We have a job from the firm that fits out consulting rooms for prosthetics clinics. They want a display set for the desk: a working myoelectric hand left bare so that people see it move, a second one wearing a cosmetic glove, and two loose sample gloves, a left and a right, in two materials so that people can compare the feel. A visitor puts on two of the clinic's active muscle sensors (5 to 9 V in, 0 to 5 V out) and works the hands. Nobody wearing sensors may ever be connected to the mains, and the person behind the desk must be able to stop everything at once. Count on 50 sets a year.

Each hand is small adult size. It has to take a 66 mm drinks can, pinch with 6 N at the fingertips, press a key against the index finger with 10 N, and hold 0.2 kg at the fingertips for as long as you like. It should close fully within half a second, and survive a 50 N knock on fingertips or thumb while held by the wrist. Clinics also take a hand off and try it on a patient's socket, which has an M12 × 1.5 wrist, so keep a bare hand under 200 g. One charge should cover half an hour with both hands gripping. The base goes under a dust cover they already buy: 300 × 150 mm outside, 2.5 mm walls, 240 mm clear height, flush with the base. Reps carry the set, so 1.5 kg at most, with the gloves.

Aim for 1,200 euros to make, with tooling spread over five years. We have the usual workshop for this trade: sheet metal and welding, moulding presses, lathes and mills, a joinery corner, paint, several kinds of printing. Castings, extrusions, electronics and catalogue parts come from outside.

## Design

## What the desk asks of a finger

In a small adult hand the middle fingertip lies about 72 mm from the finger joint, and the thumb tip 40 mm from an upright thumb axis. That turns the brief into torques:

- Hold 0.2 kg: 0.2 × 9.81 × 0.072 = 0.14 N m, and 0.01 for the fingers' own weight, without end.
- Pinch 6 N: 6 × 0.072 = 0.43 N m, briefly.
- Press a key with 10 N: 10 × 0.04 = 0.4 N m, briefly.
- Knock the opened fingers with 50 N: 50 × 0.07 = 3.5 N m. No small servo bears that, so a stop must.

## Three grips from two motions

Can, fingertip pinch and key pinch need the fingers to close and the thumb to swing across. They don't need jointed fingers.

| Choice | Taken | Alternative, and why it loses |
|---|---|---|
| Drive | Two servos, each directly on its joint; four fingers in one rigid piece | A third servo with cords and jointed fingers adds 23 g to an estimated 175 g: 198 g before any cord or joint. One servo for both motions ties the thumb to the fingers, so it can't choose between fingertip and key pinch |
| Wrist on the stand | Plain hole, dowel, nut from below | A tapped stand needs about 13 turns (a 20 mm stud at 1.5 pitch), which twist the leads, and the thread's start sets where the palm faces |
| Palm | Printed | A mould with slides at an assumed 15,000 euros adds 30 euros to each of 500 palms in five years |
| Base | MDF | The same shape in aluminium is about 600 cm³ × 2.7 = 1.6 kg, over the whole set's limit |
| Worn glove | Very soft TPE gel | See the glove's torque below |

## What each axis needs and gets

Both joints use the same slim metal-gear servo, 30 × 10 × 30 mm, 0.54 N m stalled and 400 degrees a second unloaded. I estimate that it holds 0.2 N m without end.

| Axis | Needs | Servo gives | Carried by |
|---|---|---|---|
| Fingers, 35° back to 72° closed | 0.15 N m, and about 0.04 for a stretched glove | 0.2 held, 0.54 peak | Servo shaft, and an acetal bush on a steel sleeve in line with it |
| Thumb, 0 to 90° | 0.4 N m peak | 0.54 peak | The same, one above the other |

The glove may therefore take only 0.05 N m. A gel of 0.08 MPa takes about 0.04, so at the same wall anything stiffer than 0.1 MPa overruns the servo. The loose samples have no such limit, so one of them can be silicone.

## Keeping a knock off the servo

A heel on the fingers' bridge lands on a corbel of the palm, 11 to 14 mm behind the joint. The 50 N knock becomes 50 × 70 / 12.5 = 280 N there. The corbel stands beside the pivot opposite the servo, so that pivot takes about 240 N and the servo's shaft 40 N. The pivot's sleeve is held in two ears, one on each side of the little finger's cheek. The thumb ends its swing on the palm with both its arms, so the servo is spared there too. Fully open fingers still have 3° to go before the heel lands, though, and the thumb has a few degrees at each end of its range; over these a knock turns the gears, which need the missing clutch there as well.

## Fitting smooth servos into a narrow palm

The palm is 45 mm wide. The servo's lugs could stretch its case from 30 to 42 mm, so they are milled off. Printed pockets are 0.7 mm larger than the case, and metal takes up the rest:

- The finger servo lies across the top. A steel hook draws it down, and two M3 set screws press it against the front wall. At 0.03 N m each gives 0.03 / (0.2 × 0.003) = 50 N. A printed wall carries them, so they need a torque driver.
- The thumb servo stands upright below. Two bent steel clamps draw it against the wall behind it.

## Pieces and how they are made

| Piece | Material | Process, and what it asks |
|---|---|---|
| Plinth | MDF | Routed and painted; 6 mm inside corners |
| Bay cover | ABS, 2 mm | Cut flat, screw holes countersunk |
| Rear panel | PA12 | Powder printed; no screws |
| Palm frame, finger unit, thumb | PA12 | Powder printed without tooling; bush holes reamed, heat-set inserts in the palm |
| Stand, wrist stem, pivot bushes | Acetal | Turned |
| Wrist stud, knuckle and pivot sleeves | Stainless steel 303 | Turned |
| Clamps, hook | Stainless steel 304, 1.5 mm | Laser-cut, bent, tapped |
| Desk clamps | Aluminium 6061-T6 | Milled from 20 mm plate, tapped, painted |
| Controller board | FR4 | Assembled outside |
| Worn glove, tan sample | TPE | Injected round a core |
| Pink sample | Silicone | Moulded round a core |

The gloves are the one place where I spend on moulds, because their look and feel is what the clinic shows. Their walls are 1.3 mm, and thicker in palm and webs. The digits stand about 1 mm or more apart as seen along the pull, so the mould halves can part.

Bought parts are servos, horns, battery, connectors and fasteners.

## Wrist, leads and power

The M12 × 1.5 stud has a 5 mm bore for the leads. A plug housing is 7.6 mm wide, so bare contacts go through first and get their housings afterwards. Both servo cases sit on the palm, so no lead crosses a joint. On the bare hand the thumb's lead runs outside and enters the stand by a 5 mm port; ties at palm and stand keep a snag off servo and plug.

A knock bends the stud's 10 mm relief with 50 × 142 mm = 7.1 N m. Its section modulus is 92 mm³, which gives 77 MPa; the nut's pull at 4 N m adds 28, against a yield of about 215.

A 7.4 V, 1,200 mAh pack lies in the plinth. A servo at its held torque draws about 0.2 / 0.54 × 1.2 = 0.44 A, so four draw 1.8 A, for 40 minutes. One jack takes either the sensors or the charging supply, never both. The stop switch stands out at the back and cuts all four servos. After 0.3 s of stall the controller is to ease a servo back to its held torque; the firmware for it must be written before release.

## Keeping the set on the desk

Standing free, the light base tips at about 4 N on an upright fingertip (1.23 kg × 9.81 × 75 / 204), and visitors pull harder than that. Two removable screw clamps therefore hold the plinth's back edge to the edge of the desk, one near each end, where the MDF is solid and the stop switch stays free. As a pair they also keep a pull on one hand from turning the base.

A knob turned with 0.18 N m gives 0.18 / (0.2 × 0.006) = 150 N. Pushed toward the back, the base then tips at (2 × 150 × 20 + 1.23 × 9.81 × 75) / 204 = 34 N. Pulled toward the front it bears more, since the clamps then work 130 mm from the tipping edge instead of 20. They take desk tops 10 to 40 mm thick, weigh 0.09 kg together and come off for the dust cover.

## Building it and taking a hand off

1. Set inserts, bushes and dowels, and mill off the servo lugs.
2. Fit the finger servo with its hook, then the thumb servo with its clamps.
3. Fit the thumb, then the fingers, each with its horn, sleeve and screws.
4. Thread the leads through stem and stud (the bare hand's thumb lead goes through the stand's port instead), bolt both to the palm, and fit stand, washers and nut.
5. Fit board and rear panel into the plinth, then both hands, battery and cover. Stretch the glove on last.
6. Turn the knob screws into the desk clamps, and lay these and the sample gloves beside the set.

The stand screws are reached through holes in the cover. A hand comes off after two screws, two plugs and its nut. The bare hand also needs a tie cut and one plug housing removed.

## Check against the brief

| Target | Verdict |
|---|---|
| Bare hand, gloved hand, two samples | Met |
| Small adult size | Not shown: 139 mm from stand to fingertip with the fingers curved, still to be compared with a hand-size table |
| Worked by two muscle sensors | To be tested: jack and board are there, the firmware isn't written |
| Dust cover | Met: 3 mm rebate, 0.5 mm play a side; at rest the hands reach 194 mm above its seat |
| Set under 1.5 kg, hand under 200 g | Estimated at 1.39 kg and 175 g, without clutches; to be tested on scales with them |
| 66 mm can | Met bare, about 78 mm between open tips; gloved to be tested |
| 6 N pinch | Met as a peak only: 0.54 / 0.072 = 7.5 N, about 6.9 N gloved; after 0.3 s eased to under 3 N. Open: the buyer must say whether that is long enough; if not, it takes a stronger servo |
| 10 N on a key | Met bare as a peak only: 13 N, after 0.3 s eased to 5 N, with the same question to the buyer; gloved to be tested |
| 0.2 kg held | To be tested: 0.19 of 0.2 N m in the glove |
| Closed in 0.5 s | Met bare: 107 / 400 = 0.27 s; gloved to be tested |
| 50 N knock | Missed between the stops, for want of a clutch; on the stop to be tested: I estimate 41 MPa in the finger unit, where PA12 bears 42 to 48 |
| Half an hour | To be tested: 40 minutes worked out |
| M12 × 1.5 wrist | Thread met; fitting to a socket to be tested, as the leads turn with the hand |
| No mains on a wearer; stop at once | Met |
| 1,200 euros | Not costed; served by untooled prints, MDF, and one servo type in all four places. Parts, work and the glove moulds, spread over 250 sets, must be priced before release |

Weak spots, of which the first must be mended and the second and last settled before release, and I accept the other two; the model still lacks the clutches:

- There is no clutch: a knock between the stops turns the servo's gears backward, and they don't bear 3.5 N m. Each joint needs a spring clutch that re-engages in one position only, so that the servo still knows where the digit stands, and that slips above the stall on a full pack (0.54 N m is at 6 V, so about 0.54 × 8.4 / 6 = 0.76) but below what the gears bear. That upper limit has to be measured, and room still has to be shown at the horns, where horn and hub fill 7 mm; a hand has about 25 g left for its two.
- Away from a desk's edge, or on a top thinner than 10 mm or thicker than 40, the clamps can't grip, so someone must steady the base when visitors pull. The buyer must be asked whether every desk suits them; if not, the base needs another hold, such as suction feet.
- There is no brake, so holding takes current.
- The fingers can't move singly.
- The servo must be measured before the first palms are printed.

design.py (build123d, millimetres) builds the pieces and their assembly, and ends with product, the parts list, where each made piece names the folder of its shop programs. Its other words: bodies: what moves as one, the first standing still; joins: how the copies of a body hold; joints: a tree, each at 0 in the pose drawn; order: each copy with the way it comes from, and how far; show: about six seconds of the product at work; beside: lies by the product; bends: pressed aside as the other moves; yearly: how many are made in a year; spec: the ratings, loads, sizes and flows of such a product; drives: what moves each axis; tools: tool points with their payload; harnesses: wires and cables with their ends, holds and runs, cut to length. Part 1 of 2:

FILE: design.py
"""Two-servo myoelectric hand on its display: one bare hand, one gloved hand and two sample gloves."""
import math

from build123d import *


LOW = (Align.CENTER, Align.CENTER, Align.MIN)
FAR = 60  # a cut that runs out of a hand's piece ends here
LEAD_IN, EDGE_BREAK, SEAM = 0.3, 0.5, 0.2
POCKET_PLAY = 0.2  # a side, in printed pockets
RUN_GAP = 0.5  # between printed faces that pass each other

# Fasteners
M2, M2_PITCH, M2_CLEAR, M2_SINK, M2_HEAD_ROOM = 2, 0.4, 2.4, 4.5, 4.4
M25, M25_CLEAR, M25_SINK = 2.5, 2.9, 5.6
M3, M4, M4_CORE, M4_CLEAR, M4_SINK = 3, 4, 3.3, 4.5, 9
SMALL_INSERT, LARGE_INSERT, SET_INSERT = (3, 3), (3.5, 4), (4, 4)  # heat-set M2, M2.5 and M3: hole, length
WOOD_PILOT = 2

# Plinth
PLINTH_L, PLINTH_W, PLINTH_H, REBATE = 300, 150, 18, 3
STAND_X = (-70, 70)
STAND_SCREWS = [(0, -21.5), (0, 21.5)]
STAND_SCREW_L = 25
COVER_L, COVER_Y, COVER_T, COVER_PLAY = 180, -69, 2, 0.5
COVER_SCREWS = [(side * x, y) for side in (-1, 1) for x, y in ((80, 63), (54, 24), (80, -58))]
COVER_HOLE, COVER_SINK, COVER_SCREW_L, COVER_ACCESS = 3.4, 6, 12, 10  # the stands' screws come out through the cover
CHANNEL_L, CHANNEL_W, BAY_Y, BAY_H, LEAD_HOLE, PILOT_TOP, ROUTER_R = 168, 24, -64, 12.5, 20, 15, 6
PLUG_ROOM = (10, 44, 14.5)  # y0, y1, depth

# Controller board, parts upward in the plinth's bay, its jack, switches and lamps in the rear panel
BOARD_W, BOARD_D, BOARD_T, BOARD_AT = 80, 44, 1.6, (0, 51, 5)
BOARD_EARS, BOARD_CORNER, BOARD_HOLE, BOARD_SCREW_L = (112, 22), 1, 3.2, 9.5
BOARD_SCREWS = [(x, y) for x in (-52, 52) for y in (-7, 7)]
SOCKET_Y, JACK_X, JACK_Y, JACK_PEGS, JACK_PEG_D = 15.7, 0, 15.5, (4.8, -2.2), 1.5
SERVO_SOCKETS = {"J2": -8, "J3": 5, "J4": 18, "J5": 31}
PANEL_PARTS = {"SW1": (29, 13.8, 5.5), "SW2": (-31, 8.6, 4.7), "J6": (JACK_X, 5.8, 5)}  # x, width, height; the stop switch's knob stands 5.5 out of the panel
LAMPS, LAMP_HOLE = {"D1": 16, "D3": -12}, 3  # run and charge
PANEL_T, PANEL_TAB = 1.8, (6, 4)
VOLTS, SERVO_AMPS = 7.4, 1.2
PACK, PACK_Y, PACK_EDGE, PACK_LEADS = (60, 50, 9.5), -37, 2, (-25, -19)  # two flat lithium cells, taped into the bay

# Desk clamps: a removable pair for the plinth's back edge, one near each end, on desk tops 10 to 40 thick
DESK_T, DESK_R, DESK_W, DESK_REACH, DESK_SPAN = 5, 4, 20, 30, 62
DESK_SCREW, DESK_SCREW_IN, DESK_KNOB = (6, 1, 40), 20, (20, 10)  # diameter, pitch and length; distance from the web; the knob's diameter and height
DESK_CLAMPS_AT = [(170, -215), (215, -215)]  # where they lie on the table

# Stand and wrist. A hand's sizes count from the middle of its stand's top: X toward the thumb, the palm toward -Y.
STAND_D, STAND_H, STAND_EDGE = 54, 52, 2
SEAT_D, SEAT_DEPTH, SEAT_CHAMFER = 32, 7, 2
STAND_BORE, STAND_WEB, STUD_HOLE, STAND_THREAD, STAND_DRILLED = 32, 8, 12.5, 11, 14
PORT_D, PORT_SINK, PORT_Z, PORT_TURN = 5, 7, -29, 15  # passes a bare hand's thumb lead before its plug's housing goes on; both stands are one part
STAND_TIE_TURN, STAND_TIE_Z, TIE_HOLE, TIE_HOLE_PITCH = 75, -36, 3, 6  # a cable tie through two holes binds that lead to the wall
STEM_D, STEM_TOP = SEAT_D - 0.1, 14
STUD_D, STUD_PITCH, STUD_L, STUD_BORE = 12, 1.5, 20, 5  # prosthetic wrist stud M12 x 1.5; the leads pass the bore with bare crimp contacts
STUD_FLANGE, STUD_RELIEF, RELIEF_R = (31, 2.5), (10, 3), 1  # the rounded relief lies at the flange, so that the stud screws home in a wrist unit
PILOT_D, PILOT_H, SPIGOT_PLAY = 16, 2, 0.1
STEM_BOLT_R, STEM_BOLTS, STEM_BOLT_L, STEM_BOLT_SUNK = 11.5, (45, 165, 240), 25, 0.1  # uneven, so the palm fits one way only
DOWEL_D, DOWEL_L, DOWEL_TURN, DOWEL_GRIP, DOWEL_HOLE = 4, 10, 320, 0.05, 4.1  # ISO 2338, in the stand: it clocks the hand by its flange
WASHER_D, WASHER_BORE, WASHER_T, WAVE_T = 24, 13, 2.5, 0.5  # ISO 7089 and DIN 137
NUT_H, NUT_FLATS = 6, 18  # ISO 8675; a box spanner over the leads gives it 4 N m: 1.7 kN, and 5 MPa on the stand's web

# Servo: KST X10 Mini, aluminium case 30 x 10 x 30, 23 g, 0.54 N m at 6 V. Its lugs are milled off before it is fitted.
# Its output face lies at z = 0, the case below it and toward -X.
SERVO_L, SERVO_T, SERVO_H, SERVO_NOSE, SERVO_R = 30, 10, 30, 6.5, 1
SERVO_SPARE = 0.7  # each seat is this much larger than the case, and screws take up what is left
BOSS_D, BOSS_H, SPLINE_D, SPLINE_ROOT, SPLINE_TEETH, SPLINE_TOP = 8, 0.5, 5, 4.5, 25, 3.5  # 25T 5 mm spline
JOURNAL_D, JOURNAL_L, SHAFT_THREAD, SERVO_SEAMS = 4.4, 5, -2.5, (-10, -29)
LUG_L, LUG_W, LUG_T = 6, 14, 2  # the most that is milled off, in the middle of each end and of the bottom
LEAD_Z, GROMMET = -26, (0.5, 3, 4.5)  # the lead leaves at the nose
HORN_D, HORN_TIP_D, HORN_ARM, HORN_Z = 7, 5, 8, (0.7, 4.5)
HUB_R, HUB_Z = 5.5, (BOSS_H + RUN_GAP, 7)  # the digit's cheek over the horn
CENTRE_SCREW_L, ARM_SCREW_L = 8, 6

# Axes
THUMB_X, THUMB_Y, THUMB_FACE = 9.5, -5, 21.5  # the upright axis, and the height of its servo's output face
KNUCKLE_Y, KNUCKLE_Z, KNUCKLE_FACE = 9.5, 64, 22  # the cross axis, and the x of its servo's output face
FINGER_RANGE, THUMB_RANGE = (-35, 72), (0, 90)  # from upright, and back far enough to take a 66 mm can; from fully out at the side
OVERTRAVEL = 3  # this far past fully open the bridge's heel lands on the palm, inside the servo's travel
STOP_X, STOP_R = (-13.5, -7), (11, 14)  # the stop stands beside the forked pivot, which takes six sevenths of its force off the servo's shaft
STOP_Z, STOP_STEP = (50, 59), 1  # its corbel slopes between these heights
POSES = [(5, 0, 35), (0, 11, 38)]  # wrist, fingers and thumb of the bare and of the gloved hand

# Support pivots, opposite the horns
PIVOT_D, PIVOT_PLAY = 4, 0.1  # pressing a bush in takes about 0.04 of the play
PIVOT_L, PIVOT_BORE, PIVOT_SEAT, PIVOT_SCREW_L, DRILL_SLOPE = 5.5, 2.2, 1.8, 8, 0.3
BUSH_D, BUSH_GRIP, BUSH_L, BUSH_FLANGE = 6, 0.08, 3.4, (8, 0.5)  # the flange is shut in between digit and palm
BUSH_REAMED, END_PLAY = 10, 0.3
COLLAR_D, COLLAR_PLAY, COLLAR_BORE, KNUCKLE_SCREW_L = 6, 0.05, 4.2, 10  # the fingers' sleeve ends in a collar, which lies in the palm's outer ear

# Palm: z, x0, x1, y0, y1, and the corner radii from front left round by front right
PALM_ROWS = [
    (STEM_TOP, -16, 16, -16, 16, (15.5, 15.5, 15.5, 15.5)),
    (22, -18.5, 19.5, -14, 17, (13.5, 13, 13, 16.5)),
    (31, -20.5, 23, -12.8, 18, (11.5, 8, 7.5, 17.5)),
    (40, -21, 24, -12.5, 18.5, (11, 5, 5, 18)),
]
SHELF_Z, SHELF_EDGE, NOSE_R = 62, 1.5, 7.5
CAP_Z, FORK_GAP = THUMB_FACE + SERVO_H + SERVO_SPARE + POCKET_PLAY + SMALL_INSERT[1], 5  # the slot for the thumb's upper eye
EAR_X, WINDOW_TOP = -13.5, 36
OUTER_EAR_X, OUTER_EAR_L, OUTER_EAR_LEAN = (-20.8, -18.4), 12, 45  # the little finger's cheek turns between two ears
SET_SCREWS, SET_SCREW_L, SET_BOSS_D = [(15, 57), (-2, 45)], 5, 8  # x, z: they press the finger servo against the wall in front of it
HOOK_X, HOOK_W, HOOK_TAP, HOOK_SCREW_L = 15.5, 8, 3.5, 5  # the hook that draws the finger servo down at its output end
LEAD_BORE, LEAD_BORE_AT = 8.5, (0, 2)
LEAD_ROOM, LEAD_TUNNEL_Z = ((-5, 5), (0, 14.5), (20, 37)), 32.5  # open toward the thumb servo, which shuts it
LEAD_GROOVE, LEAD_NOTCH = 3.5, 6
TIE_EYE, TIE_SLOT = ((18, 20.5), (-2, 2), (38, 44)), (1.4, 3)  # beside the thumb servo's nose, for a 2.5 mm cable tie
CLAMP_T, CLAMP_R, CLAMP_Z, CLAMP_TOE = 1.5, 1.5, (26.5, 35.5), 10
CLAMP_FOOT, CLAMP_FOOT_Y, CLAMP_DRAW = 7, 3.3, 0.6  # the foot hooks in behind the servo, where a screw draws it back across this gap
CLAMP_TAPS, CLAMP_SCREW_L = (4, 2), 8  # from the web, and to each side of the middle: the lower hole takes the screw
PLUG, PIN_PITCH, PIN_W, PIN_L, CONTACT_GRIP = (2.54, 7.6, 14), 2.54, 0.64, 6, 0.04  # three-pin servo plug, 2.54 pitch; unkeyed, with the supply on the middle pin
PLUG_AT, PLUG_LEAN = (-18.5, 12.5, 37.5), 12
HEADER_H, HEADER_DROP, HEADER_TAIL, HOLSTER_WALL, HOLSTER_H = 2.5, 3.5, 3, 1.2, 6
HOLSTER_THROAT = 7  # room for the header to go in with its wires soldered on

# Leads: where the fitter lays them in a hand
WIRE_PITCH, TAPE_Y = 1, 6
FREE = {"over the nose": 16, "finger loop": 32, "to relief": 20, "extension": 84, "to eye": 9.5, "thumb inside": 105, "to knee": 115, "from knee": 90, "from wall": 28,
        "to board": 24, "battery": 42, "thermistor": 46}  # lengths between holds
PLINTH_LEADS = {"J2": 90, "J3": 105, "J4": 85, "J5": 70}  # up to the tape, with enough to spare for a stand to be lifted and unplugged
FINGER_LEAD = [(-4, 17, 60), (-5, 21, 55), (-10, 21, 52.5), (-15, 17.5, 55)]  # from a tape on the servo's back, round below the stop
SOCKET_RELIEF = (1, 12.5, 28)  # a dab of glue keeps pulls off the soldered pins
THUMB_LEAD_INSIDE = [(19.3, -0.8, 34), (19.3, 0, 27), (15, 1.8, 23.3), (5, 1.8, 23.3)]  # under the glove
THUMB_LEAD_OUTSIDE = [(19.3, -6.5, 36.5), (17.5, -10.5, 40), (13, -12.5, 45), (5, -13, 50), (0, -19, 54), (-1, -34, 58), (3, -44, 55), (10, -44, 45)]  # round the thumb's sweep
THUMB_LEAD_KNEE = (29, -23, 15)
WRIST_LEAD = [(*LEAD_BORE_AT, 18), (0, 0, 0), (0, 0, -SEAT_DEPTH - STUD_L)]
WRIST_PLUG_Y, WRIST_PLUG_LEAN = 4.1, 35  # a hand's two plugs meet the plinth's leads in the hole under its stand

# Digits: x, y, z and radius at the root, at each knuckle and at the tip
FINGERS = {
    "little": [(-25, 9, 86, 5), (-28, 9, 101, 5.4), (-29, 1, 115, 5.2), (-28, -7, 121, 4.6)],
    "ring": [(-9.5, 11, 82, 5.2), (-12.5, 12, 106, 5.4), (-14, 2, 125, 5.3), (-13, -8, 132, 4.7)],
    "middle": [(5.5, 11, 82, 5.2), (2.5, 15, 110, 5.5), (1, 4, 129, 5.3), (2, -8, 134, 4.6)],
    "index": [(21, 11, 82, 5.2), (19.5, 13, 105, 5.5), (18, 3, 121, 5.4), (18.5, -6, 129, 4.6)],
}
ROOT_BLEND, ROOT_DEPTH = 1.5, 9  # a finger's loft starts this far under its root
LITTLE_HEEL = (-15, 9.5, 67.5, 4.4)  # the little finger sweeps out of its cheek
SADDLE_AT, SADDLE_D, SADDLE_L, SADDLE_BLEND = (-22.5, 9.3, 81.5), 8, 13, 4  # the round web from the little to the ring finger
BRIDGE_AT, BRIDGE_W, BRIDGE_H, BRIDGE_SLOPE, BRIDGE_EDGE, BRIDGE_WEB = (10.8, 78.5), 12.4, 8, 37, 1.2, 3
HEEL_X, HEEL_BACK, HEEL_ROUND = (-14.5, 21), [(21.5, 76.5), (9, 85)], 3  # a rib along the bridge's back, with y and z of its upper corners
BRIDGE_ARCHES, ARCH_EDGE = [(KNUCKLE_FACE + LEAD_Z, 8, 12), (HOOK_X, 12.5, 10.2)], 2.5  # x, width and radius: over the servo's lead, and over its hook
CHEEK_X, CHEEK_EDGE, CHEEK_TOPS = -20, 0.8, ((81, 75), (84, 78))  # each cheek's height in front and behind
LITTLE_HUB_R = 6  # round the bush
CHEEK_BEVEL = (75, 10, 14)  # on the index side: from z, length, angle
CHEEK_TAPER = (HORN_D - HORN_TIP_D) / 2  # the index cheek's front follows the horn
# The thumb lies along +X of its own axis. Its root is as wide as the lower arm, since it carries the servo's whole torque.
THUMB = [(12, 0, 19, 4.6), (24, 0, 42, 4.8), (34.5, 0, 64, 5.4), (39.5, 0, 84, 5.8), (40.5, 0, 98, 4.4)]
THUMB_STRUT = [(15, 0, 26, 3), (17, 0, 42, 3.8), (19.5, 0, 59.5, 3.4)]
ARM_BLEND = 1
THUMB_ARCH = [(8, 0, 0), (14, 0.3, 1.3), (22, 1, 2.7), (33, 1.8, 3.6)]
THUMB_ARM_W, THUMB_EYE_R, THUMB_HEEL, HEEL_BEVEL, THUMB_CLEAR_R = 8, 4.8, (11.5, 4.8), 40, 10.2

# Gloves, as right hands. rows: z, x0, x1, y0, y1, fullness, slope across, and the ball of the thumb (x, y, radius).
# thenar: the way the thumb stands out. Thumb and fingers as above, from the web to the tip. knuckles: how far they stand out.
# mounds: x, z and height of the palm's pads and hollows. bead: the rolled rim. tip_pads: solid gel in each tip, the thumb's first.
# The digits stand about 1 or more apart as seen along the mould's pull, so that no steel lies behind a part of the core
GLOVE_WALL, PALM_PAD, WEB_PAD = 1.3, 1, 0.9  # the palm is thicker for grip; the webs are padded because their creases run thin
HOOP_SWELL, TIP_LEAD, TIP_TAPER = 1.07, 1.2, 0.95  # a square cage stands this far outside a round digit
SIDE_SPAN, BALL_SPAN, WEB_SPREAD, KNUCKLE_SPREAD, MOUND_SPREAD = 24, 36, 2.5, 7, 10
CUFF_R = 28.3  # leaves the cuff's bore about 1 under the stand
IVORY = dict(
    rows=[
        (-7, -CUFF_R, CUFF_R, -CUFF_R, CUFF_R, 2, 0),
        (-5, -CUFF_R, CUFF_R, -CUFF_R, CUFF_R, 2, 0),
        (-2, -CUFF_R, CUFF_R, -CUFF_R, CUFF_R, 2, 0),
        (2, -CUFF_R, CUFF_R, -CUFF_R, CUFF_R, 2, 0),
        (8, -21, 25, -22, 22, 2, 0),
        (15, -20, 22, -20, 21, 2.2, 0, (18, -12, 7)),
        (29, -28, 26.5, -22.5, 26, 3.6, 0, (21.5, -15.5, 7)),
        (43, -28, 29, -23.5, 27, 3.3, 0, (29.5, -19, 6.5)),
        (56, -28, 30, -20, 27.5, 3.3, 0.15, (32.5, -23, 8.5)),
        (71, -28, 33, -17.5, 27.5, 4.2, -0.05),
        (80, -33.5, 32.5, -5, 21.5, 2.7, 0.05),
    ],
    thenar=-26,
    bead=1.2,
    mounds=[(-10, 48, -5), (16, 47, -3), (-22, 42, 1.5), (6, 32, 1.5), (18, 64, 1.5)],
    tip_pads=(5, 3, 2, 0.5, 3),  # they bear on the printed digits' ends
    thumb=[(38.5, -26, 71.5, 8), (40, -29, 88, 8), (40.5, -29, 101.5, 7)],
    fingers=[
        [(-25, 4, 91, 8), (-29, 1.5, 101, 7.5), (-29.5, -10, 113.5, 7.5), (-28.5, -21, 118, 6)],
        [(-11, 5.5, 95, 9), (-12.5, 4, 106.5, 7), (-14, -9.5, 123.5, 7), (-13.5, -22, 128.5, 6.5)],
        [(4, 7, 95.5, 9), (3.5, 5.5, 110.5, 7.5), (1.5, -7, 127, 7.5), (2, -22, 129.5, 5.5)],
        [(18.5, 5.5, 94.5, 7.5), (20, 5.5, 105, 7.5), (18, -8, 119, 7.5), (18, -21, 125.5, 6.5)],
    ],
)
PINK = dict(
    rows=[
        (0, -28, 29, 0, 8, 4, 0),
        (13, -25, 32, 0, 14, 2.8, 0),
        (28, -21, 33, 1, 22, 2.3, 0.05),
        (44, -29, 31, 0, 28, 2.2, 0.1, (29, 11, 9.5)),
        (58, -33, 31, 3, 30, 2.6, 0.2, (35, 11, 9.5)),
        (70, -36, 28.5, 7, 30, 2.5, 0.25),
        (77, -37, 26.5, 9.5, 30, 2.3, 0.25),
    ],
    thenar=-8,
    knuckles=2.5,
    thumb=[(43.5, 10, 78, 7.5), (49, 8, 97, 7), (56, 7, 108, 5)],
    fingers=[
        [(-31.5, 12, 86.5, 6.5), (-33.5, 11, 98, 6.5), (-30, 7.5, 110, 6), (-27.5, 7, 117, 4.5)],
        [(-16.5, 20, 91.5, 6.5), (-18, 20.5, 108, 7), (-14.5, 15, 128, 7), (-14, 8, 140, 5)],
        [(-0.5, 23.5, 95.5, 7.5), (-2, 26.5, 115, 7.5), (-1.5, 17, 136, 6), (-2, 7, 150, 5.5)],
        [(17.5, 24, 96, 8), (16, 26, 112, 7.5), (16, 18, 128, 6.5), (18, 9, 141, 5)],
    ],
)
TAN = dict(
    rows=[
        (0, -29, 28, 1, 13, 4, 0),  # the cuff gapes a little to let the core out
        (14, -30, 25, 1, 17, 2.8, 0),
        (30, -31, 21, 0, 25, 2.3, 0),
        (46, -32, 22.5, 1, 31.5, 2.3, 0, (15.5, 13.5, 9)),
        (59, -37, 23, 3.5, 36, 2.5, 0.25, (21.5, 15.5, 11)),
        (73, -38.5, 24.5, 10.5, 37, 2.5, 0.15),
        (79, -38.5, 22.5, 14.5, 38.5, 1.8, 0.1),
    ],
    thenar=-26,
    knuckles=1.5,
    thumb=[(29.5, 11, 85.5, 7.5), (29, 9.5, 104, 7), (30.5, 7.5, 116.5, 6.5)],
    fingers=[
        [(-33.5, 22.5, 86.5, 5.5), (-35, 20, 96.5, 5.5), (-35, 13.5, 107, 5.5), (-35.5, 7, 115, 5)],
        [(-18, 28.5, 91.5, 6.5), (-17.5, 30, 106.5, 6), (-17.5, 19.5, 123, 5.5), (-18, 8, 134, 5)],
        [(-3.5, 33, 95.5, 7), (0, 36, 112, 7), (1, 26, 131, 6), (-1, 11, 144, 5)],
        [(13.5, 32, 94.5, 7.5), (16, 33, 108, 7), (18, 24, 122, 6), (17, 15, 136, 5)],
    ],
)
PINK_AT, TAN_AT = (-18, -204, 20), (-147, -201, 32)  # the cuff's middle on the table, and the way the fingers point

# Sizes that follow
STAND_TOP = PLINTH_H + STAND_H
BOARD_PILOTS = [(BOARD_AT[0] + x, BOARD_AT[1] + y) for x, y in BOARD_SCREWS]
STAND_HOLES = [(x + spot.X, spot.Y) for x, pose in zip(STAND_X, POSES) for spot in (Vector(screw).rotate(Axis.Z, pose[0]) for screw in STAND_SCREWS)]
REAR = PLINTH_W / 2 + ROUTER_R + 1
BAY_X = BOARD_W / 2 + PANEL_T + 2 * POCKET_PLAY
EAR_Y = BOARD_AT[1] + BOARD_EARS[1] / 2
PLINTH_POCKETS = {  # half length, y0, y1, depth
    "cover recess": (COVER_L / 2, COVER_Y, REAR, COVER_T),
    "board ledges": (BOARD_EARS[0] / 2 + 2, BOARD_AT[1] - BOARD_EARS[1] / 2 - 2, EAR_Y + PANEL_TAB[1], BOARD_AT[2] + BOARD_T),
    "bay": (BAY_X, BAY_Y, REAR, BAY_H),
    "finger room at the plugs": (BAY_X, *PLUG_ROOM),
    "lead channel": (CHANNEL_L / 2, -CHANNEL_W / 2, CHANNEL_W / 2, BAY_H),
}
PORT = Plane(Rot(Z=PORT_TURN) * Pos(STAND_D / 2, 0, PORT_Z) * Rot(Y=90))
STAND_TIE = Rot(Z=STAND_TIE_TURN) * Pos(Z=STAND_TIE_Z)
TIE_HOLES = [Plane(STAND_TIE * Pos(STAND_D / 2, 0, side * TIE_HOLE_PITCH / 2) * Rot(Y=90)) for side in (-1, 1)]
DESK_SEAT = Plane((-DESK_SCREW_IN, DESK_SPAN + DESK_T, DESK_W / 2), z_dir=(0, 1, 0))  # under the knob
SERVO_TAIL = SERVO_NOSE - SERVO_L
FRONT_Y, WALL_Y = THUMB_Y - SERVO_T / 2, THUMB_Y + SERVO_T / 2  # the thumb servo's face, and the wall behind it
SWING_Y = THUMB_Y + HUB_R + RUN_GAP  # the palm's face behind the thumb
POCKET_FLOOR, POCKET_FRONT = KNUCKLE_Z + SERVO_TAIL, KNUCKLE_Y - SERVO_T / 2  # the finger servo bears on these
STAND_OFF = CLAMP_R - SERVO_R  # of a clamp's web, so that its bend clears the servo's sharper corner
CHEEK_RELIEF_R = LITTLE_HUB_R + RUN_GAP
CHEEK_RELIEF_Z = KNUCKLE_Z - CHEEK_RELIEF_R
CLAMP_MID = sum(CLAMP_Z) / 2
STEM_FOOT, STUD_THREAD, STUD_END = STUD_FLANGE[1] - SEAT_DEPTH, -SEAT_DEPTH - STUD_RELIEF[1], -SEAT_DEPTH - STUD_L
WEB_Z = -SEAT_DEPTH - STAND_WEB
THUMB_SERVO = Plane((THUMB_X, THUMB_Y, THUMB_FACE), x_dir=(1, 0, 0), z_dir=(0, 0, -1))
FINGER_SERVO = Plane((KNUCKLE_FACE, KNUCKLE_Y, KNUCKLE_Z), x_dir=(0, 0, 1), z_dir=(1, 0, 0))
THUMB_PIVOT = Plane((THUMB_X, THUMB_Y, CAP_Z))  # at the sleeve's foot, looking toward the screw's head
FINGER_PIVOT = Plane((EAR_X + PIVOT_SEAT, KNUCKLE_Y, KNUCKLE_Z), x_dir=(0, 0, 1), z_dir=(-1, 0, 0))
THUMB_BUSH = THUMB_PIVOT.offset(END_PLAY)
FINGER_BUSH = FINGER_PIVOT.offset(PIVOT_SEAT + END_PLAY)
PIVOT_MOUTHS = [(FINGER_PIVOT, PIVOT_SEAT), (THUMB_PIVOT, SHELF_Z - CAP_Z)]
PLUG_SEAT = Plane(Location(PLUG_AT, (0, PLUG_LEAN, 0)))
OUTER_EAR = Plane((OUTER_EAR_X[1], KNUCKLE_Y, KNUCKLE_Z), x_dir=Vector(0, 0, -1).rotate(Axis.X, -OUTER_EAR_LEAN), z_dir=(1, 0, 0))  # its inner face
COLLAR_Z = [FINGER_PIVOT.origin.X - x for x in OUTER_EAR_X[::-1]]  # along the fingers' sleeve
COLLAR_MOUTH = FINGER_PIVOT.offset(COLLAR_Z[1])
KNUCKLE_GRIP = PIVOT_L + KNUCKLE_SCREW_L - PIVOT_SCREW_L
HOOK = Plane((HOOK_X, POCKET_FRONT - STAND_OFF, KNUCKLE_Z + SERVO_NOSE), x_dir=(0, -1, 0), z_dir=(1, 0, 0))
HOOK_SPAN = SERVO_L + CLAMP_DRAW
HOOK_HOLE = Plane((-HOOK_TAP, HOOK_SPAN + CLAMP_T, 0), z_dir=(0, -1, 0))
HOOK_SEAT = Plane(HOOK.from_local_coords((-HOOK_TAP, HOOK_SPAN + HOOK_SCREW_L, 0)), z_dir=(0, 0, -1))
SET_SEATS = [Plane((x, POCKET_FRONT + SERVO_T + SET_SCREW_L, z), z_dir=(0, 1, 0)) for x, z in SET_SCREWS]
CLAMP_X = {1: THUMB_X + SERVO_NOSE + STAND_OFF, -1: THUMB_X + SERVO_TAIL - STAND_OFF}
CLAMP_SEATS = [Plane((x - side * CLAMP_TAPS[0], CLAMP_FOOT_Y + CLAMP_SCREW_L, CLAMP_MID - CLAMP_TAPS[1]), z_dir=(0, 1, 0)) for side, x in CLAMP_X.items()]
CLAMP_HOLES = [Plane((-CLAMP_TAPS[0], CLAMP_FOOT_Y + CLAMP_T - FRONT_Y, side * CLAMP_TAPS[1]), z_dir=(0, -1, 0)) for side in (-1, 1)]
CLAMP_FORM, HOOK_FORM = (CLAMP_FOOT_Y - FRONT_Y, CLAMP_TOE, CLAMP_Z[1] - CLAMP_Z[0], CLAMP_HOLES), (HOOK_SPAN, CLAMP_FOOT, HOOK_W, [HOOK_HOLE])
STEM_HOLES = [(STEM_BOLT_R * math.cos(math.radians(a)), STEM_BOLT_R * math.sin(math.radians(a))) for a in STEM_BOLTS]
DOWEL_AT = Vector(STEM_BOLT_R, 0).rotate(Axis.Z, DOWEL_TURN)
STEM_SEATS = [Plane((x, y, STEM_TOP), z_dir=(0, 0, -1)) for x, y in STEM_HOLES]


# Features that many pieces share

def block(xs, ys, zs, mode=Mode.SUBTRACT, on=Plane.XY):
    """A pocket, or a pad, between two x, two y and two z."""
    with Locations(on.location * Pos(min(xs), min(ys), min(zs))):
        Box(*(abs(b - a) for a, b in (xs, ys, zs)), align=Align.MIN, mode=mode)


def bore(on, d, z0, z1, mode=Mode.SUBTRACT):
    """A round hole, or a boss, along a plane's normal."""
    with Locations(on.offset(min(z0, z1))):
        Cylinder(d / 2, abs(z1 - z0), align=LOW, mode=mode)


def sink(on, d, small, slope=0.5):
    """A 90 degree countersink or lead-in under a plane, or with a flatter slope a drill's point."""
    with Locations(on.offset((small - d) * slope)):
        Cone(small / 2, d / 2, (d - small) * slope, align=LOW, mode=Mode.SUBTRACT)


def turned(*outline):
    """A revolve about Z of (diameter, z) corners."""
    with BuildSketch(Plane.XZ) as half:
        Polygon(*[(d / 2, z) for d, z in outline], align=None)
    revolve(half.sketch, Axis.Z)


def rounded_outline(on, x0, x1, y0, y1, radii):
    """A rectangle with a radius of its own at each corner."""
    with BuildSketch(on) as outline:
        corners = [(x0, y0), (x1, y0), (x1, y1), (x0, y1)]
        Polygon(*corners, align=None)
        for corner, radius in zip(corners, radii):
            if radius:
                fillet(outline.vertices().sort_by_distance((*corner, 0))[0], radius)
    return outline.sketch


def lever_outline(on, r0, r1, length):
    """Two circles along X and their common tangents."""
    s = (r0 - r1) / length
    c = math.sqrt(1 - s * s)
    with BuildSketch(on) as outline:
        with BuildLine():
            hub = ThreePointArc((r0 * s, r0 * c), (-r0, 0), (r0 * s, -r0 * c))
            tip = ThreePointArc((length + r1 * s, -r1 * c), (length + r1, 0), (length + r1 * s, r1 * c))
            Line(hub @ 1, tip @ 0)
            Line(tip @ 1, hub @ 0)
        make_face()
    return outline.sketch


def spline_outline(z, play=0.0):
    with BuildSketch(Plane.XY.offset(z)) as teeth:
        Polygon(*[Vector(((SPLINE_D, SPLINE_ROOT)[k % 2] - play) / 2, 0).rotate(Axis.Z, 180 * k / SPLINE_TEETH) for k in range(2 * SPLINE_TEETH)], align=None)
    return teeth.sketch


def stations(joints, passes=1):
    """Centre, heading and radius along a digit; each pass rounds its knuckles further."""
    rows = joints
    for _ in range(passes):
        rows = [rows[0], *([u + (v - u) * t for u, v in zip(a, b)] for a, b in zip(rows, rows[1:]) for t in (0.25, 0.75)), rows[-1]]
    centres = [Vector(*row[:3]) for row in rows]
    return [(centres[k], (centres[min(k + 1, len(rows) - 1)] - centres[max(k - 1, 0)]).normalized(), row[3]) for k, row in enumerate(rows)]


def digit(joints, domed=True):
    """A finger, lofted through round sections."""
    root, _, *between, _, tip = stations(joints, 2)
    rings, (centre, way, r) = [root, *between, tip], tip
    if domed:
        rings += [(centre + way * r * math.sin(math.radians(a)), way, r * math.cos(math.radians(a))) for a in (20, 40, 60, 78)]
    sections = []
    for centre, way, r in rings:
        front = way.cross(Vector(1, 0, 0)).normalized() * r
        spokes = [front.rotate(Axis((0, 0, 0), way), a) for a in range(0, 361, 45)]
        sections.append(Wire([Edge.make_spline([centre + s for s in half], [way.cross(s) * math.pi / 4 for s in half[::4]], parameters=list(range(5)), scale=False) for half in (spokes[:5], spokes[4:])]))
    return Solid.make_loft(sections)


def horn_seat(servo):
    """The groove by which a cheek slides over its horn, and the holes for the horn's two screws."""
    inner, half, mouth = servo.offset(HUB_Z[0] - 1), HORN_D / 2 + POCKET_PLAY, HORN_D / 2 + 0.6
    with BuildSketch(inner) as entry:
        Polygon((0.3, half), (-3, half), (-HUB_R - 1, mouth), (-HUB_R - 1, -mouth), (-3, -half), (0.3, -half), align=None)
    for outline in (lever_outline(inner, half, HORN_TIP_D / 2 + POCKET_PLAY, HORN_ARM), entry.sketch):
        extrude(outline, HORN_Z[1] - HUB_Z[0] + 1, dir=servo.z_dir, mode=Mode.SUBTRACT)
    for x in (0, HORN_ARM):
        seat = Plane(servo.location * Pos(x, 0, HUB_Z[1]))
        bore(seat, M2_CLEAR, HORN_Z[1] - HUB_Z[1], 0)
        sink(seat, M2_SINK, M2)


def bush_seat(bush):
    """The reamed hole for a bush, whose flange lies on the plane."""
    face = bush.offset(BUSH_FLANGE[1])
    bore(face, BUSH_D, 0, BUSH_REAMED)
    sink(face.reverse(), BUSH_D + 2 * LEAD_IN, BUSH_D - 1)


def insert_hole(seat, insert, screw_room):
    bore(seat, insert[0], -insert[1] - screw_room, 0)
    sink(seat, insert[0] + 2 * LEAD_IN, insert[0] - 1)


# A glove is one subdivision surface: rings of points joined by four-sided patches.

def glove_cage(rows, thenar, thumb, fingers, knuckles=0, mounds=(), bead=0, tip_pads=(), lining=False):
    """The control points of a glove's outside, the quads between them, and where its wall is thicker. The lining leaves out the bead and stops short by the tip pads."""
    points, quads, pad = [], [], {}
    outward = Vector(1, 0, 0).rotate(Axis.Z, thenar)

    def shortened(joints, by):
        before, tip = (Vector(joint[:3]) for joint in joints[-2:])
        return [*joints[:-1], (*(tip - (tip - before).normalized() * by), joints[-1][3])]

    if lining and tip_pads:
        thumb, *fingers = map(shortened, (thumb, *fingers), tip_pads)

    def ring(places):
        points.extend(places)
        return list(range(len(points) - len(places), len(points)))

    def band(a, b):
        quads.extend((a[k - 1], a[k], b[k], b[k - 1]) for k in range(len(a)))

    def hoop(centre, way, r, across):
        across = (across - way * across.dot(way)).normalized()
        return [centre + (across * u + way.cross(across) * v) * r * HOOP_SWELL for u, v in ((-1, -1), (1, -1), (1, 1), (-1, 1))]

    def sleeve(joints, across):
        root, _, *rest, (centre, way, r) = stations(joints)
        hoops = [ring(hoop(*station, across)) for station in (root, *rest, (centre + way * r * TIP_LEAD, way, r * TIP_TAPER))]
        for a, b in zip(hoops, hoops[1:]):
            band(a, b)
        quads.append(tuple(hoops[-1]))
        return hoops[0]

    def on_row(row, angles):
        z, x0, x1, y0, y1, full, slope = row[:7]
        spots = [Vector(1, 0, 0).rotate(Axis.Z, a) for a in angles]
        spots = [s / (abs(s.X) ** full + abs(s.Y) ** full) ** (1 / full) for s in spots]
        return [Vector((x0 + x1 + s.X * (x1 - x0)) / 2, (y0 + y1 + s.Y * (y1 - y0) + slope * s.X * (x1 - x0)) / 2, z) for s in spots]

    def palm_ring(row, first, last):
        """Eight points across the palm and eight back; first and last are the angles beside the thumb."""
        step = (360 + first - last) / 15
        return ring(on_row(row, [first - step * k for k in range(7, -1, -1)] + [last + step * k for k in range(8)]))

    # Cuff, wrist and palm. Up to its web, each ring has four more points for the ball of the thumb.
    web = max(k for k, row in enumerate(rows) if len(row) > 7) + 1
    below = None
    for k, row in enumerate(rows):
        if k > web:
            palm, ball = palm_ring(row, -SIDE_SPAN, SIDE_SPAN), []
        elif k == web:
            palm, ball = palm_ring(row, thenar - SIDE_SPAN, thenar / 2 + SIDE_SPAN), sleeve(thumb, outward)
            quads.append((palm[7], ball[0], ball[3], palm[8]))
            pad[palm[8]] = WEB_PAD / 2
        elif len(row) > 7:
            palm, (x, y, r) = palm_ring(row, thenar - BALL_SPAN, thenar + BALL_SPAN), row[7]
            _, front, back, _ = hoop(Vector(x, y, row[0]), Vector(0, 0, 1), r, outward)
            ball = ring([(points[palm[7]] + front) / 2, front, back, (points[palm[8]] + back) / 2])
            pad.update(dict.fromkeys(palm[4:7], PALM_PAD))
        else:
            palm, ball = palm_ring(row, thenar - 45, thenar + 45), ring(on_row(row, [thenar + a for a in (-27, -9, 9, 27)]))
        level = palm[:8] + ball + palm[8:]
        if below:
            band(below, level)
        below = palm if k == web else level

    # Fingers, with a web between each two
    roots = [sleeve(joints, Vector(1, 0, 0)) for joints in fingers]
    band(below, [k for root in roots for k in root[:2]] + [k for root in roots[::-1] for k in root[2:]])
    for a, b in zip(roots, roots[1:]):
        quads.append((a[1], b[0], b[3], a[2]))
        for i, j in ((a[1], b[0]), (a[2], b[3])):
            skew = (points[j] - points[i]) / 4
            spread = Vector(WEB_SPREAD, -skew.Y, -skew.Z)
            points[i], points[j] = points[i] - spread, points[j] + spread
            pad[i] = pad[j] = WEB_PAD

    # Knuckles on the back: one where each finger leaves the hand, and one at its middle joint
    for root, middle, *_ in fingers:
        for x, y, z in ((*root[:2], rows[-1][0]), middle[:3]):
            for k, p in enumerate(points):
                if p.Y > y:
                    points[k] = p + Vector(0, knuckles * math.exp(-((p.X - x) ** 2 + (p.Z - z) ** 2) / KNUCKLE_SPREAD ** 2), 0)

    # Pads and hollows in the palm, and the bead round the cuff
    for k, p in enumerate(points):
        if p.Z == rows[1][0] and not lining:
            points[k] = p + Vector(p.X, p.Y).normalized() * bead
        elif p.Y < 0:
            points[k] = p - Vector(0, sum(height * math.exp(-((p.X - x) ** 2 + (p.Z - z) ** 2) / MOUND_SPREAD ** 2) for x, z, height in mounds), 0)
    return [tuple(p) for p in points], quads, pad


def patch_nets(cage, quads):
    """The 4 x 4 Bezier poles of each quad of a Catmull-Clark cage, and where each of the cage's points lies on the surface."""
    mean = lambda places: tuple(sum(c) / len(places) for c in zip(*places))
    turned_quads = [q[k:] + q[:k] for q in quads for k in range(4)]
    following = {}
    for a, b, _, _ in turned_quads:
        following.setdefault(a, []).append(b)
    rim = {a: b for a, b, _, _ in turned_quads if a not in following[b]}
    inner = {(a, b): mean([cage[a]] * (4 if a in rim else len(following[a])) + [cage[b], cage[d]] * 2 + [cage[c]]) for a, b, c, d in turned_quads}
    beside = {(a, d): inner[a, b] for a, b, _, d in turned_quads}
    edge = lambda a, b: mean([cage[a], cage[a], cage[b]] if a in rim and b in rim else [inner[a, b], beside[a, b]])
    corner = {a: mean([inner[a, b] for b in others]) for a, others in following.items()}
    corner.update({b: mean([cage[a], cage[rim[b]]] + [cage[b]] * 4) for a, b in rim.items()})
    nets = [[[corner[a], edge(a, d), edge(d, a), corner[d]], [edge(a, b), inner[a, b], inner[d, a], edge(d, c)],
             [edge(b, a), inner[b, c], inner[c, d], edge(c, d)], [corner[b], edge(b, c), edge(c, b), corner[c]]] for a, b, c, d in quads]
    return nets, corner


def glove_nets(form):
    """The outer patches of a glove, and those of a second cage that is drawn in until it leaves the wall."""
    outside, _ = patch_nets(*glove_cage(**form)[:2])
    cage, quads, pad = glove_cage(**form, lining=True)
    (nets, skin), normals = patch_nets(cage, quads), [Vector()] * len(cage)
    for quad, net in zip(quads, nets):
        for k, (i, j, u, v) in zip(quad, ((0, 0, 1, 1), (3, 0, 2, 1), (3, 3, 2, 2), (0, 3, 1, 2))):
            normals[k] += (Vector(net[u][j]) - skin[k]).cross(Vector(net[i][v]) - skin[k]).normalized() * (u - i) * (v - j)
    normals = [Vector(n.X, n.Y, n.Z * (p[2] > cage[0][2])).normalized() for p, n in zip(cage, normals)]
    goal = [tuple(Vector(skin[k]) - n * (GLOVE_WALL + pad.get(k, 0))) for k, n in enumerate(normals)]
    for _ in range(6):
        cage = [tuple(c + g - s for c, g, s in zip(cage[k], goal[k], skin[k])) for k in range(len(cage))]
        inside, skin = patch_nets(cage, quads)
    return outside, inside


def glove_skins(form, hand=1):
    """The outer and the inner skin, open at the cuff. hand: 1 a right one, -1 a left one."""
    return [Shell([Face.make_bezier_surface([[(hand * x, y, z) for x, y, z in row] for row in net]) for net in nets]) for nets in glove_nets(form)]


def cuff_edge(skin):
    z = min(v.Z for v in skin.vertices())
    return Wire([e for e in skin.edges() if all(abs(v.Z - z) < 1e-4 for v in e.vertices())])


def glove(form, hand=1):
    outer, inner = glove_skins(form, hand)
    with BuildPart() as moulding:
        add(Solid(Shell([*outer.faces(), *inner.faces(), Face(cuff_edge(outer), [cuff_edge(inner)])])).fix(), clean=False)
    return moulding.part


def flexed(angle):
    """Where the finger unit stands when it is closed by that angle."""
    return Pos(0, KNUCKLE_Y, KNUCKLE_Z) * Rot(X=angle) * Pos(0, -KNUCKLE_Y, -KNUCKLE_Z)


def swung(angle):
    """Where what turns with the thumb stands when it is swung across by that angle."""
    return Pos(THUMB_X, THUMB_Y) * Rot(Z=-angle) * Pos(-THUMB_X, -THUMB_Y)


# Gloves

def make_ivory_glove():
    return glove(IVORY)  # moulded in the shape in which it is worn


def make_pink_glove():
    return glove(PINK)  # a sample for a longer hand, moulded as it lies, its cuff flat, and without skin creases


def make_tan_glove():
    return glove(TAN, -1)  # a sample for a left hand, moulded as it lies


# Hand

def make_palm_frame():
    sections = [rounded_outline(Plane.XY.offset(z), *row) for z, *row in PALM_ROWS]
    servo_top = THUMB_FACE + SERVO_H
    pocket_x, lead_x = (KNUCKLE_FACE - SERVO_H - SERVO_SPARE, KNUCKLE_FACE), KNUCKLE_FACE + LEAD_Z
    plug_x, plug_y, hook_half = PLUG[0] / 2 + POCKET_PLAY, PLUG[1] / 2 + POCKET_PLAY, HOOK_W / 2 + POCKET_PLAY
    pins_y = PLUG[1] / 2 - 2 * POCKET_PLAY
    with BuildPart() as palm:
        loft(sections)
        extrude(sections[-1], SHELF_Z - PALM_ROWS[-1][0])
        # The shelf ends in a round nose about the thumb axis.
        with BuildSketch(Plane.XY.offset(THUMB_FACE)):
            with Locations((THUMB_X, SWING_Y)):
                Rectangle(FAR, FAR, align=(Align.MIN, Align.MAX))
            add(rounded_outline(Plane.XY, 0, THUMB_X + NOSE_R, THUMB_Y - NOSE_R, FAR, (0, NOSE_R, 0, 0)), mode=Mode.SUBTRACT)
        extrude(amount=FAR, mode=Mode.SUBTRACT)
        fillet(palm.edges().group_by(Axis.Z)[-1].filter_by(lambda e: e.center().Y < SWING_Y - 0.1 or e.center().X < 0), SHELF_EDGE)
        bore(Plane.XY.offset(STEM_TOP), PILOT_D - 2 * POCKET_PLAY, -PILOT_H, 0, Mode.ADD)
        chamfer(palm.edges().group_by(Axis.Z)[0], LEAD_IN)

        # Thumb servo's bay, the window beside it, and the slots for the thumb's two arms, whose walls share a knock at each end of the swing
        block((THUMB_X + SERVO_TAIL - SERVO_SPARE, FAR), (-FAR, WALL_Y), (THUMB_FACE, servo_top + SERVO_SPARE))
        block((-FAR, 0), (-FAR, WALL_Y), (THUMB_FACE, WINDOW_TOP))
        for z, height, room in ((STEM_TOP - PILOT_H, THUMB_FACE - STEM_TOP + PILOT_H, HUB_R + RUN_GAP), (CAP_Z, FORK_GAP, THUMB_EYE_R + RUN_GAP)):
            extrude(rounded_outline(Plane.XY.offset(z), THUMB_X - room, FAR, -FAR, SWING_Y, (0, 0, 0, room)), height, mode=Mode.SUBTRACT)

        # Room for the finger servo's lead and for both cheeks to swing, the pivot's inner ear and the stop, and the servo's pocket
        block((lead_x - LEAD_NOTCH / 2, lead_x + LEAD_NOTCH / 2), (KNUCKLE_Y, FAR), (CHEEK_RELIEF_Z, SHELF_Z))
        relief = rounded_outline(Plane.YZ.offset(pocket_x[1]), 0, KNUCKLE_Y + CHEEK_RELIEF_R, CHEEK_RELIEF_Z, SHELF_Z + FAR, (0, CHEEK_RELIEF_R, 0, 0))
        extrude(relief, FAR, mode=Mode.SUBTRACT)  # behind the index cheek the end wall sweeps up as a gusset for the wall that carries the set screws
        with BuildSketch(Plane.YZ.offset(EAR_X)):
            Polygon((-6, SHELF_Z), (4, CHEEK_RELIEF_Z), (FAR, CHEEK_RELIEF_Z), (FAR, SHELF_Z + 1), (-6, SHELF_Z + 1), align=None)
        extrude(amount=-FAR, mode=Mode.SUBTRACT)
        with BuildSketch(Plane.YZ.offset(EAR_X)):
            with Locations((KNUCKLE_Y, KNUCKLE_Z)):
                Circle(THUMB_EYE_R)
                Rectangle(2 * THUMB_EYE_R, THUMB_EYE_R, align=(Align.CENTER, Align.MAX))
        extrude(amount=pocket_x[0] - EAR_X)
        add(knuckle_stop())
        for seat in SET_SEATS:
            bore(seat, SET_BOSS_D, -SET_INSERT[1], 0, Mode.ADD)
            insert_hole(seat, SET_INSERT, 1)
        block(pocket_x, (POCKET_FRONT, POCKET_FRONT + SERVO_T + SERVO_SPARE), (POCKET_FLOOR, KNUCKLE_Z))

        # Each pivot's insert, and the drilled seat that backs its sleeve: in the ear, and in the shelf under the slot
        for pivot, mouth in PIVOT_MOUTHS:
            bore(pivot, SMALL_INSERT[0], -SMALL_INSERT[1] - 1, 0)
            bore(pivot, PIVOT_D, 0, mouth)
            sink(pivot.offset(mouth), PIVOT_D + 2 * LEAD_IN, M2)
            sink(pivot, PIVOT_D, M2, DRILL_SLOPE)

        # Slot for the hook's web and foot, and the way up to its screw
        block((CLAMP_T + POCKET_PLAY, -CLAMP_FOOT - POCKET_PLAY), (0, HOOK_SPAN + CLAMP_T + CLAMP_DRAW), (-hook_half, hook_half), on=HOOK)
        bore(HOOK_SEAT, M2_CLEAR, -HOOK_SCREW_L, 0)
        bore(HOOK_SEAT, M2_HEAD_ROOM, 0, FAR)
        block((HOOK_X - M2_HEAD_ROOM / 2, HOOK_X + M2_HEAD_ROOM / 2), (CLAMP_FOOT_Y, HOOK_SEAT.origin.Y), (CLAMP_Z[0] - POCKET_PLAY, HOOK_SEAT.origin.Z))

        # Slots for the clamps' webs and feet
        for side, x in CLAMP_X.items():
            for x0, y0 in ((x - side * (CLAMP_R + STAND_OFF), FRONT_Y), (x - side * (CLAMP_FOOT + POCKET_PLAY), CLAMP_FOOT_Y - CLAMP_DRAW)):
                block((x0, side * FAR), (y0, CLAMP_FOOT_Y + CLAMP_T + CLAMP_DRAW), (CLAMP_Z[0] - POCKET_PLAY, CLAMP_Z[1] + POCKET_PLAY))

        # Holster for the finger lead's socket, and room for its plug
        block((-plug_x - HOLSTER_WALL, 9), (-plug_y - 0.9, plug_y + 0.9), (-HOLSTER_H, 0), Mode.ADD, PLUG_SEAT)
        block((-plug_x, HOLSTER_THROAT), (-plug_y, plug_y), (-HEADER_H, HOLSTER_H - HEADER_DROP + 1), on=PLUG_SEAT)
        block((-PIN_W, HOLSTER_THROAT), (-pins_y, pins_y), (HOLSTER_WALL - HOLSTER_H, -HOLSTER_WALL), on=PLUG_SEAT)
        block((-FAR, plug_x + 0.3), (-plug_y - 0.9, FAR), (0, PLUG[2] + PIN_L + 1), on=PLUG_SEAT)
        block((0, HOLSTER_THROAT), (0, FAR), (0, HOLSTER_H - HEADER_DROP + 1), on=PLUG_SEAT)

        # Outer ear, with the seat for the sleeve's collar
        add(outer_ear())
        bore(FINGER_PIVOT, COLLAR_D, *COLLAR_Z)
        sink(COLLAR_MOUTH, COLLAR_D + 2 * LEAD_IN, PIVOT_D)

        # The leads' room and their ways in and out
        block(*LEAD_ROOM)
        block((PLUG_AT[0], 0), (PLUG_AT[1] - pins_y, PLUG_AT[1] + pins_y), (LEAD_TUNNEL_Z, LEAD_ROOM[2][1]))
        bore(Plane((*LEAD_BORE_AT, 0)), LEAD_BORE, 0, THUMB_FACE)
        block((0, FAR), (WALL_Y, WALL_Y + LEAD_GROOVE), (THUMB_FACE, THUMB_FACE + LEAD_GROOVE))
        block(*TIE_EYE, Mode.ADD)
        block(TIE_EYE[0], (SWING_Y - TIE_SLOT[0], SWING_Y), [(sum(TIE_EYE[2]) + side * TIE_SLOT[1]) / 2 for side in (-1, 1)])

        # Seats for the clamps' screws and the stem's inserts
        for seat in CLAMP_SEATS:
            bore(seat, M2_CLEAR, -CLAMP_SCREW_L, 0)
            bore(seat, M2_HEAD_ROOM, 0, FAR)
        for seat in STEM_SEATS:
            insert_hole(seat, LARGE_INSERT, 1)
    return palm.part


def outer_ear():
    """The second ear of the fingers' pivot, on an arm that leans down and forward into the palm's side."""
    with BuildPart() as ear:
        extrude(lever_outline(OUTER_EAR, HUB_R, THUMB_EYE_R, OUTER_EAR_L), OUTER_EAR_X[1] - OUTER_EAR_X[0], dir=-OUTER_EAR.z_dir)
        fillet(ear.edges().group_by(Axis.X)[0], CHEEK_EDGE)
        chamfer(ear.edges().group_by(Axis.X)[-1], LEAD_IN)
    return ear.part


def knuckle_stop():
    """The corbel behind the inner ear, on whose land the opened fingers stop."""
    land, back = (KNUCKLE_Y + r for r in STOP_R)
    root, step = KNUCKLE_Y + HUB_R - STOP_STEP, KNUCKLE_Z - STOP_STEP
    with BuildPart() as stop:
        with BuildSketch(Plane.YZ.offset(STOP_X[0])):
            Polygon((root, STOP_Z[0]), (back, STOP_Z[1]), (back, KNUCKLE_Z), (land, KNUCKLE_Z), (land - STOP_STEP, step), (root, step), align=None)
        extrude(amount=STOP_X[1] - STOP_X[0])
        fillet(stop.edges().filter_by(Axis.X, reverse=True).filter_by(lambda e: e.center().Y > root + 1 and e.center().Z < step - 0.1), CHEEK_EDGE)
    return stop.part


def bridge_arch(x, width, radius):
    """The room that the turning bridge leaves over what stands on the finger servo's nose."""
    with BuildPart(mode=Mode.PRIVATE) as room:
        bore(Plane((x, KNUCKLE_Y, KNUCKLE_Z), z_dir=(1, 0, 0)), 2 * radius, -width / 2, width / 2, Mode.ADD)
        fillet(room.edges().filter_by(GeomType.CIRCLE), ARCH_EDGE)
    return room.part

def make_finger_unit():
    bridge = Plane((0, *BRIDGE_AT), x_dir=(1, 0, 0), z_dir=Vector(0, 0, 1).rotate(Axis.X, -BRIDGE_SLOPE))
    fall = BRIDGE_W * math.tan(math.radians(BRIDGE_SLOPE))
    inner = (FINGER_BUSH.origin.X - BUSH_FLANGE[1], KNUCKLE_FACE + HUB_Z[0])
    corners = [Vector(BRIDGE_AT[0] + u * BRIDGE_W / 2, BRIDGE_AT[1] + (v * BRIDGE_H - u * fall) / 2) for u, v in ((-1, -1), (1, -1), (1, 1), (-1, 1))]
    with BuildPart() as unit:
        with BuildSketch(Plane.YZ.offset(CHEEK_X - 2)) as section:
            Polygon(*corners, align=None)
            *eased, web = section.vertices().sort_by(Axis.Y)
            fillet(eased, BRIDGE_EDGE)
            fillet(section.vertices().sort_by_distance(web)[0], BRIDGE_WEB)
        extrude(amount=FAR)
        for name in ("ring", "middle", "index"):
            root, *joints = FINGERS[name]
            with BuildPart():
                add(digit([[u + (u - v) * ROOT_DEPTH / (joints[0][2] - root[2]) for u, v in zip(root, joints[0])], *joints]))
                split(bisect_by=bridge)
        fillet(unit.faces().filter_by(GeomType.BSPLINE).edges().filter_by(lambda e: e.center().Z < BRIDGE_AT[1] + BRIDGE_W), ROOT_BLEND)
        split(bisect_by=Plane.YZ.offset(KNUCKLE_FACE + HUB_Z[1] - 2 * CHEEK_EDGE), keep=Keep.BOTTOM)
        with BuildPart() as little:
            add(digit([LITTLE_HEEL, *FINGERS["little"]]))
            bore(Plane(SADDLE_AT, x_dir=(0, 0, -1), z_dir=(1, 0, 0)), SADDLE_D, 0, SADDLE_L, Mode.ADD)
            fillet(little.faces().filter_by(GeomType.CYLINDER).edges().filter_by(GeomType.BSPLINE), SADDLE_BLEND)
            block((inner[0] - 1, FAR), (-FAR, FAR), (0, BRIDGE_AT[1]))
        add(cheek(CHEEK_X, inner[0], CHEEK_TOPS[0]))
        bore(FINGER_BUSH, 2 * LITTLE_HUB_R, BUSH_FLANGE[1], FINGER_BUSH.origin.X - CHEEK_X, Mode.ADD)
        add(cheek(inner[1], KNUCKLE_FACE + HUB_Z[1], CHEEK_TOPS[1], CHEEK_TAPER))
        with BuildSketch(Plane.YZ.offset(HEEL_X[0])) as heel:  # it lands on the palm's stop, and stiffens the bridge over the arches
            Polygon(corners[1], Vector(KNUCKLE_Y, KNUCKLE_Z) + Vector(STOP_R[1], 0).rotate(Axis.Z, OVERTRAVEL - FINGER_RANGE[0]),
                    *HEEL_BACK, corners[0] + Vector(BRIDGE_WEB, 0), align=None)
            fillet(heel.vertices().sort_by_distance((*HEEL_BACK[0], 0))[0], HEEL_ROUND)
        extrude(amount=HEEL_X[1] - HEEL_X[0])
        for arch in BRIDGE_ARCHES:
            add(bridge_arch(*arch), mode=Mode.SUBTRACT)
        shut = Plane(flexed(-FINGER_RANGE[1] - OVERTRAVEL) * OUTER_EAR.offset(END_PLAY).location)  # room for the palm's outer ear, as it lies in the closed hand
        extrude(lever_outline(shut, HUB_R + 2 * RUN_GAP, THUMB_EYE_R + RUN_GAP, OUTER_EAR_L), FAR, dir=-shut.z_dir, mode=Mode.SUBTRACT)
        block((0, FAR), (-FAR, FAR), (0, CHEEK_BEVEL[1]), on=Plane(Location((KNUCKLE_FACE + HUB_Z[1], 0, CHEEK_BEVEL[0]), (0, -CHEEK_BEVEL[2], 0))))
        horn_seat(FINGER_SERVO)
        bush_seat(FINGER_BUSH)
    return unit.part


def cheek(x0, x1, top, taper=0):
    """A side plate of the finger unit, from its hub up to the bridge."""
    front, back = (KNUCKLE_Y - HUB_R, KNUCKLE_Z), (KNUCKLE_Y + HUB_R, KNUCKLE_Z)
    with BuildPart() as plate:
        with BuildSketch(Plane.YZ.offset(x0)) as outline:
            with BuildLine():
                ThreePointArc(front, (KNUCKLE_Y, KNUCKLE_Z - HUB_R), back)
                Polyline(back, (back[0], top[1]), (front[0] + taper, top[0]), (front[0] + taper, KNUCKLE_Z + HORN_ARM), front)
            make_face()
            fillet(outline.vertices().sort_by(Axis.Y)[-2:], 1.5)
        extrude(amount=x1 - x0)
        fillet(plate.edges().group_by(Axis.X)[0 if x0 < 0 else -1], CHEEK_EDGE)
    return plate.part


def make_thumb():
    servo, bush = (Plane(Pos(-THUMB_X, -THUMB_Y) * plane.location) for plane in (THUMB_SERVO, THUMB_BUSH))
    under, over = bush.origin.Z + BUSH_FLANGE[1], CAP_Z + FORK_GAP - END_PLAY
    with BuildPart() as thumb:
        # Arched upper arm and its eye
        with BuildSketch(Plane.XZ):
            with BuildLine():
                curves = [Spline([(row[0], z + row[k]) for row in THUMB_ARCH], tangents=[(1, 0), (1, 0)]) for k, z in ((1, under), (2, over))]
                Polyline(curves[0] @ 0, (0, under), (0, over), curves[1] @ 0)
                Line(curves[0] @ 1, curves[1] @ 1)
            make_face()
        extrude(amount=THUMB_ARM_W / 2, both=True)
        fillet(thumb.edges().filter_by(Axis.Y, reverse=True).filter_by(Axis.Z, reverse=True), 1.5)
        bore(Plane.XY, 2 * THUMB_EYE_R, under, over, Mode.ADD)
        add(digit(THUMB))
        add(digit(THUMB_STRUT, domed=False))
        seams = thumb.faces().filter_by(GeomType.BSPLINE).filter_by(lambda f: f.area > 100).edges()
        fillet([e for e in seams if all(abs(v.Z - SHELF_Z) < THUMB_ARM_W for v in e.vertices())], ARM_BLEND)
        bore(Plane.XY, 2 * THUMB_CLEAR_R, THUMB_FACE - HUB_Z[0], CAP_Z)
        with BuildPart() as lower_arm:
            extrude(lever_outline(servo.offset(HUB_Z[0]), HUB_R, THUMB_HEEL[1], THUMB_HEEL[0]), HUB_Z[1] - HUB_Z[0], dir=servo.z_dir)
            fillet(lower_arm.edges().group_by(Axis.Z)[0], CHEEK_EDGE)
        block((0, FAR), (-FAR, FAR), (-HUB_R, 0), on=Plane(Location((THUMB_HEEL[0], 0, THUMB_FACE - HUB_Z[1]), (0, -HEEL_BEVEL, 0))))
        horn_seat(servo)
        bush_seat(bush)
    return thumb.part


def bent_clamp(span, toe, width, holes):
    """A C of strip: its toe lies on the servo at y = 0, its web along Y, and its tapped foot beyond the span."""
    outer = CLAMP_R + CLAMP_T
    with BuildPart() as clamp:
        with BuildSketch():
            add(rounded_outline(Plane.XY, -toe, CLAMP_T, -CLAMP_T, span + CLAMP_T, (0, outer, outer, 0)))
            add(rounded_outline(Plane.XY, -FAR, 0, 0, span, (0, CLAMP_R, CLAMP_R, 0)), mode=Mode.SUBTRACT)
        extrude(amount=width / 2, both=True)
        block((-FAR, -CLAMP_FOOT), (span, FAR), (-FAR, FAR))
        for hole in holes:
            bore(hole, M2, 0, CLAMP_T)
    return clamp.part


def make_servo_clamp():
    return bent_clamp(*CLAMP_FORM)


def make_servo_hook():
    return bent_clamp(*HOOK_FORM)


def make_pivot_sleeve():
    with BuildPart() as sleeve:
        turned((PIVOT_BORE, 0), (PIVOT_D - PIVOT_PLAY, 0), (PIVOT_D - PIVOT_PLAY, PIVOT_L), (PIVOT_BORE, PIVOT_L))
        chamfer(sleeve.edges().group_by(Axis.Z)[0].sort_by(SortBy.RADIUS)[-1], LEAD_IN)
    return sleeve.part


def make_knuckle_sleeve():
    journal, collar = PIVOT_D - PIVOT_PLAY, COLLAR_D - COLLAR_PLAY
    with BuildPart() as sleeve:
        turned((PIVOT_BORE, 0), (journal, 0), (journal, COLLAR_Z[0]), (collar, COLLAR_Z[0]), (collar, COLLAR_Z[1]),
               (COLLAR_BORE, COLLAR_Z[1]), (COLLAR_BORE, KNUCKLE_GRIP), (PIVOT_BORE, KNUCKLE_GRIP))
        chamfer([rims.sort_by(SortBy.RADIUS)[-1] for rims in sleeve.edges().filter_by(GeomType.CIRCLE).group_by(Axis.Z)[:2]], LEAD_IN)
    return sleeve.part


def make_pivot_bush():
    (flange_d, flange_h), seat = BUSH_FLANGE, BUSH_D + BUSH_GRIP
    with BuildPart() as bush:
        turned((PIVOT_D, 0), (flange_d, 0), (flange_d, flange_h), (seat, flange_h), (seat, BUSH_L), (PIVOT_D, BUSH_L))
        chamfer(bush.edges().group_by(Axis.Z)[-1], LEAD_IN)
    return bush.part


# Wrist and display

def make_wrist_stem():
    with BuildPart() as stem:
        turned((PILOT_D, STEM_FOOT), (STEM_D, STEM_FOOT), (STEM_D, STEM_TOP), (PILOT_D, STEM_TOP))
        chamfer(stem.edges().filter_by(GeomType.CIRCLE), EDGE_BREAK)
        for x, y in STEM_HOLES:
            bore(Plane((x, y, 0)), M25_CLEAR, STEM_FOOT, STEM_TOP)
    return stem.part
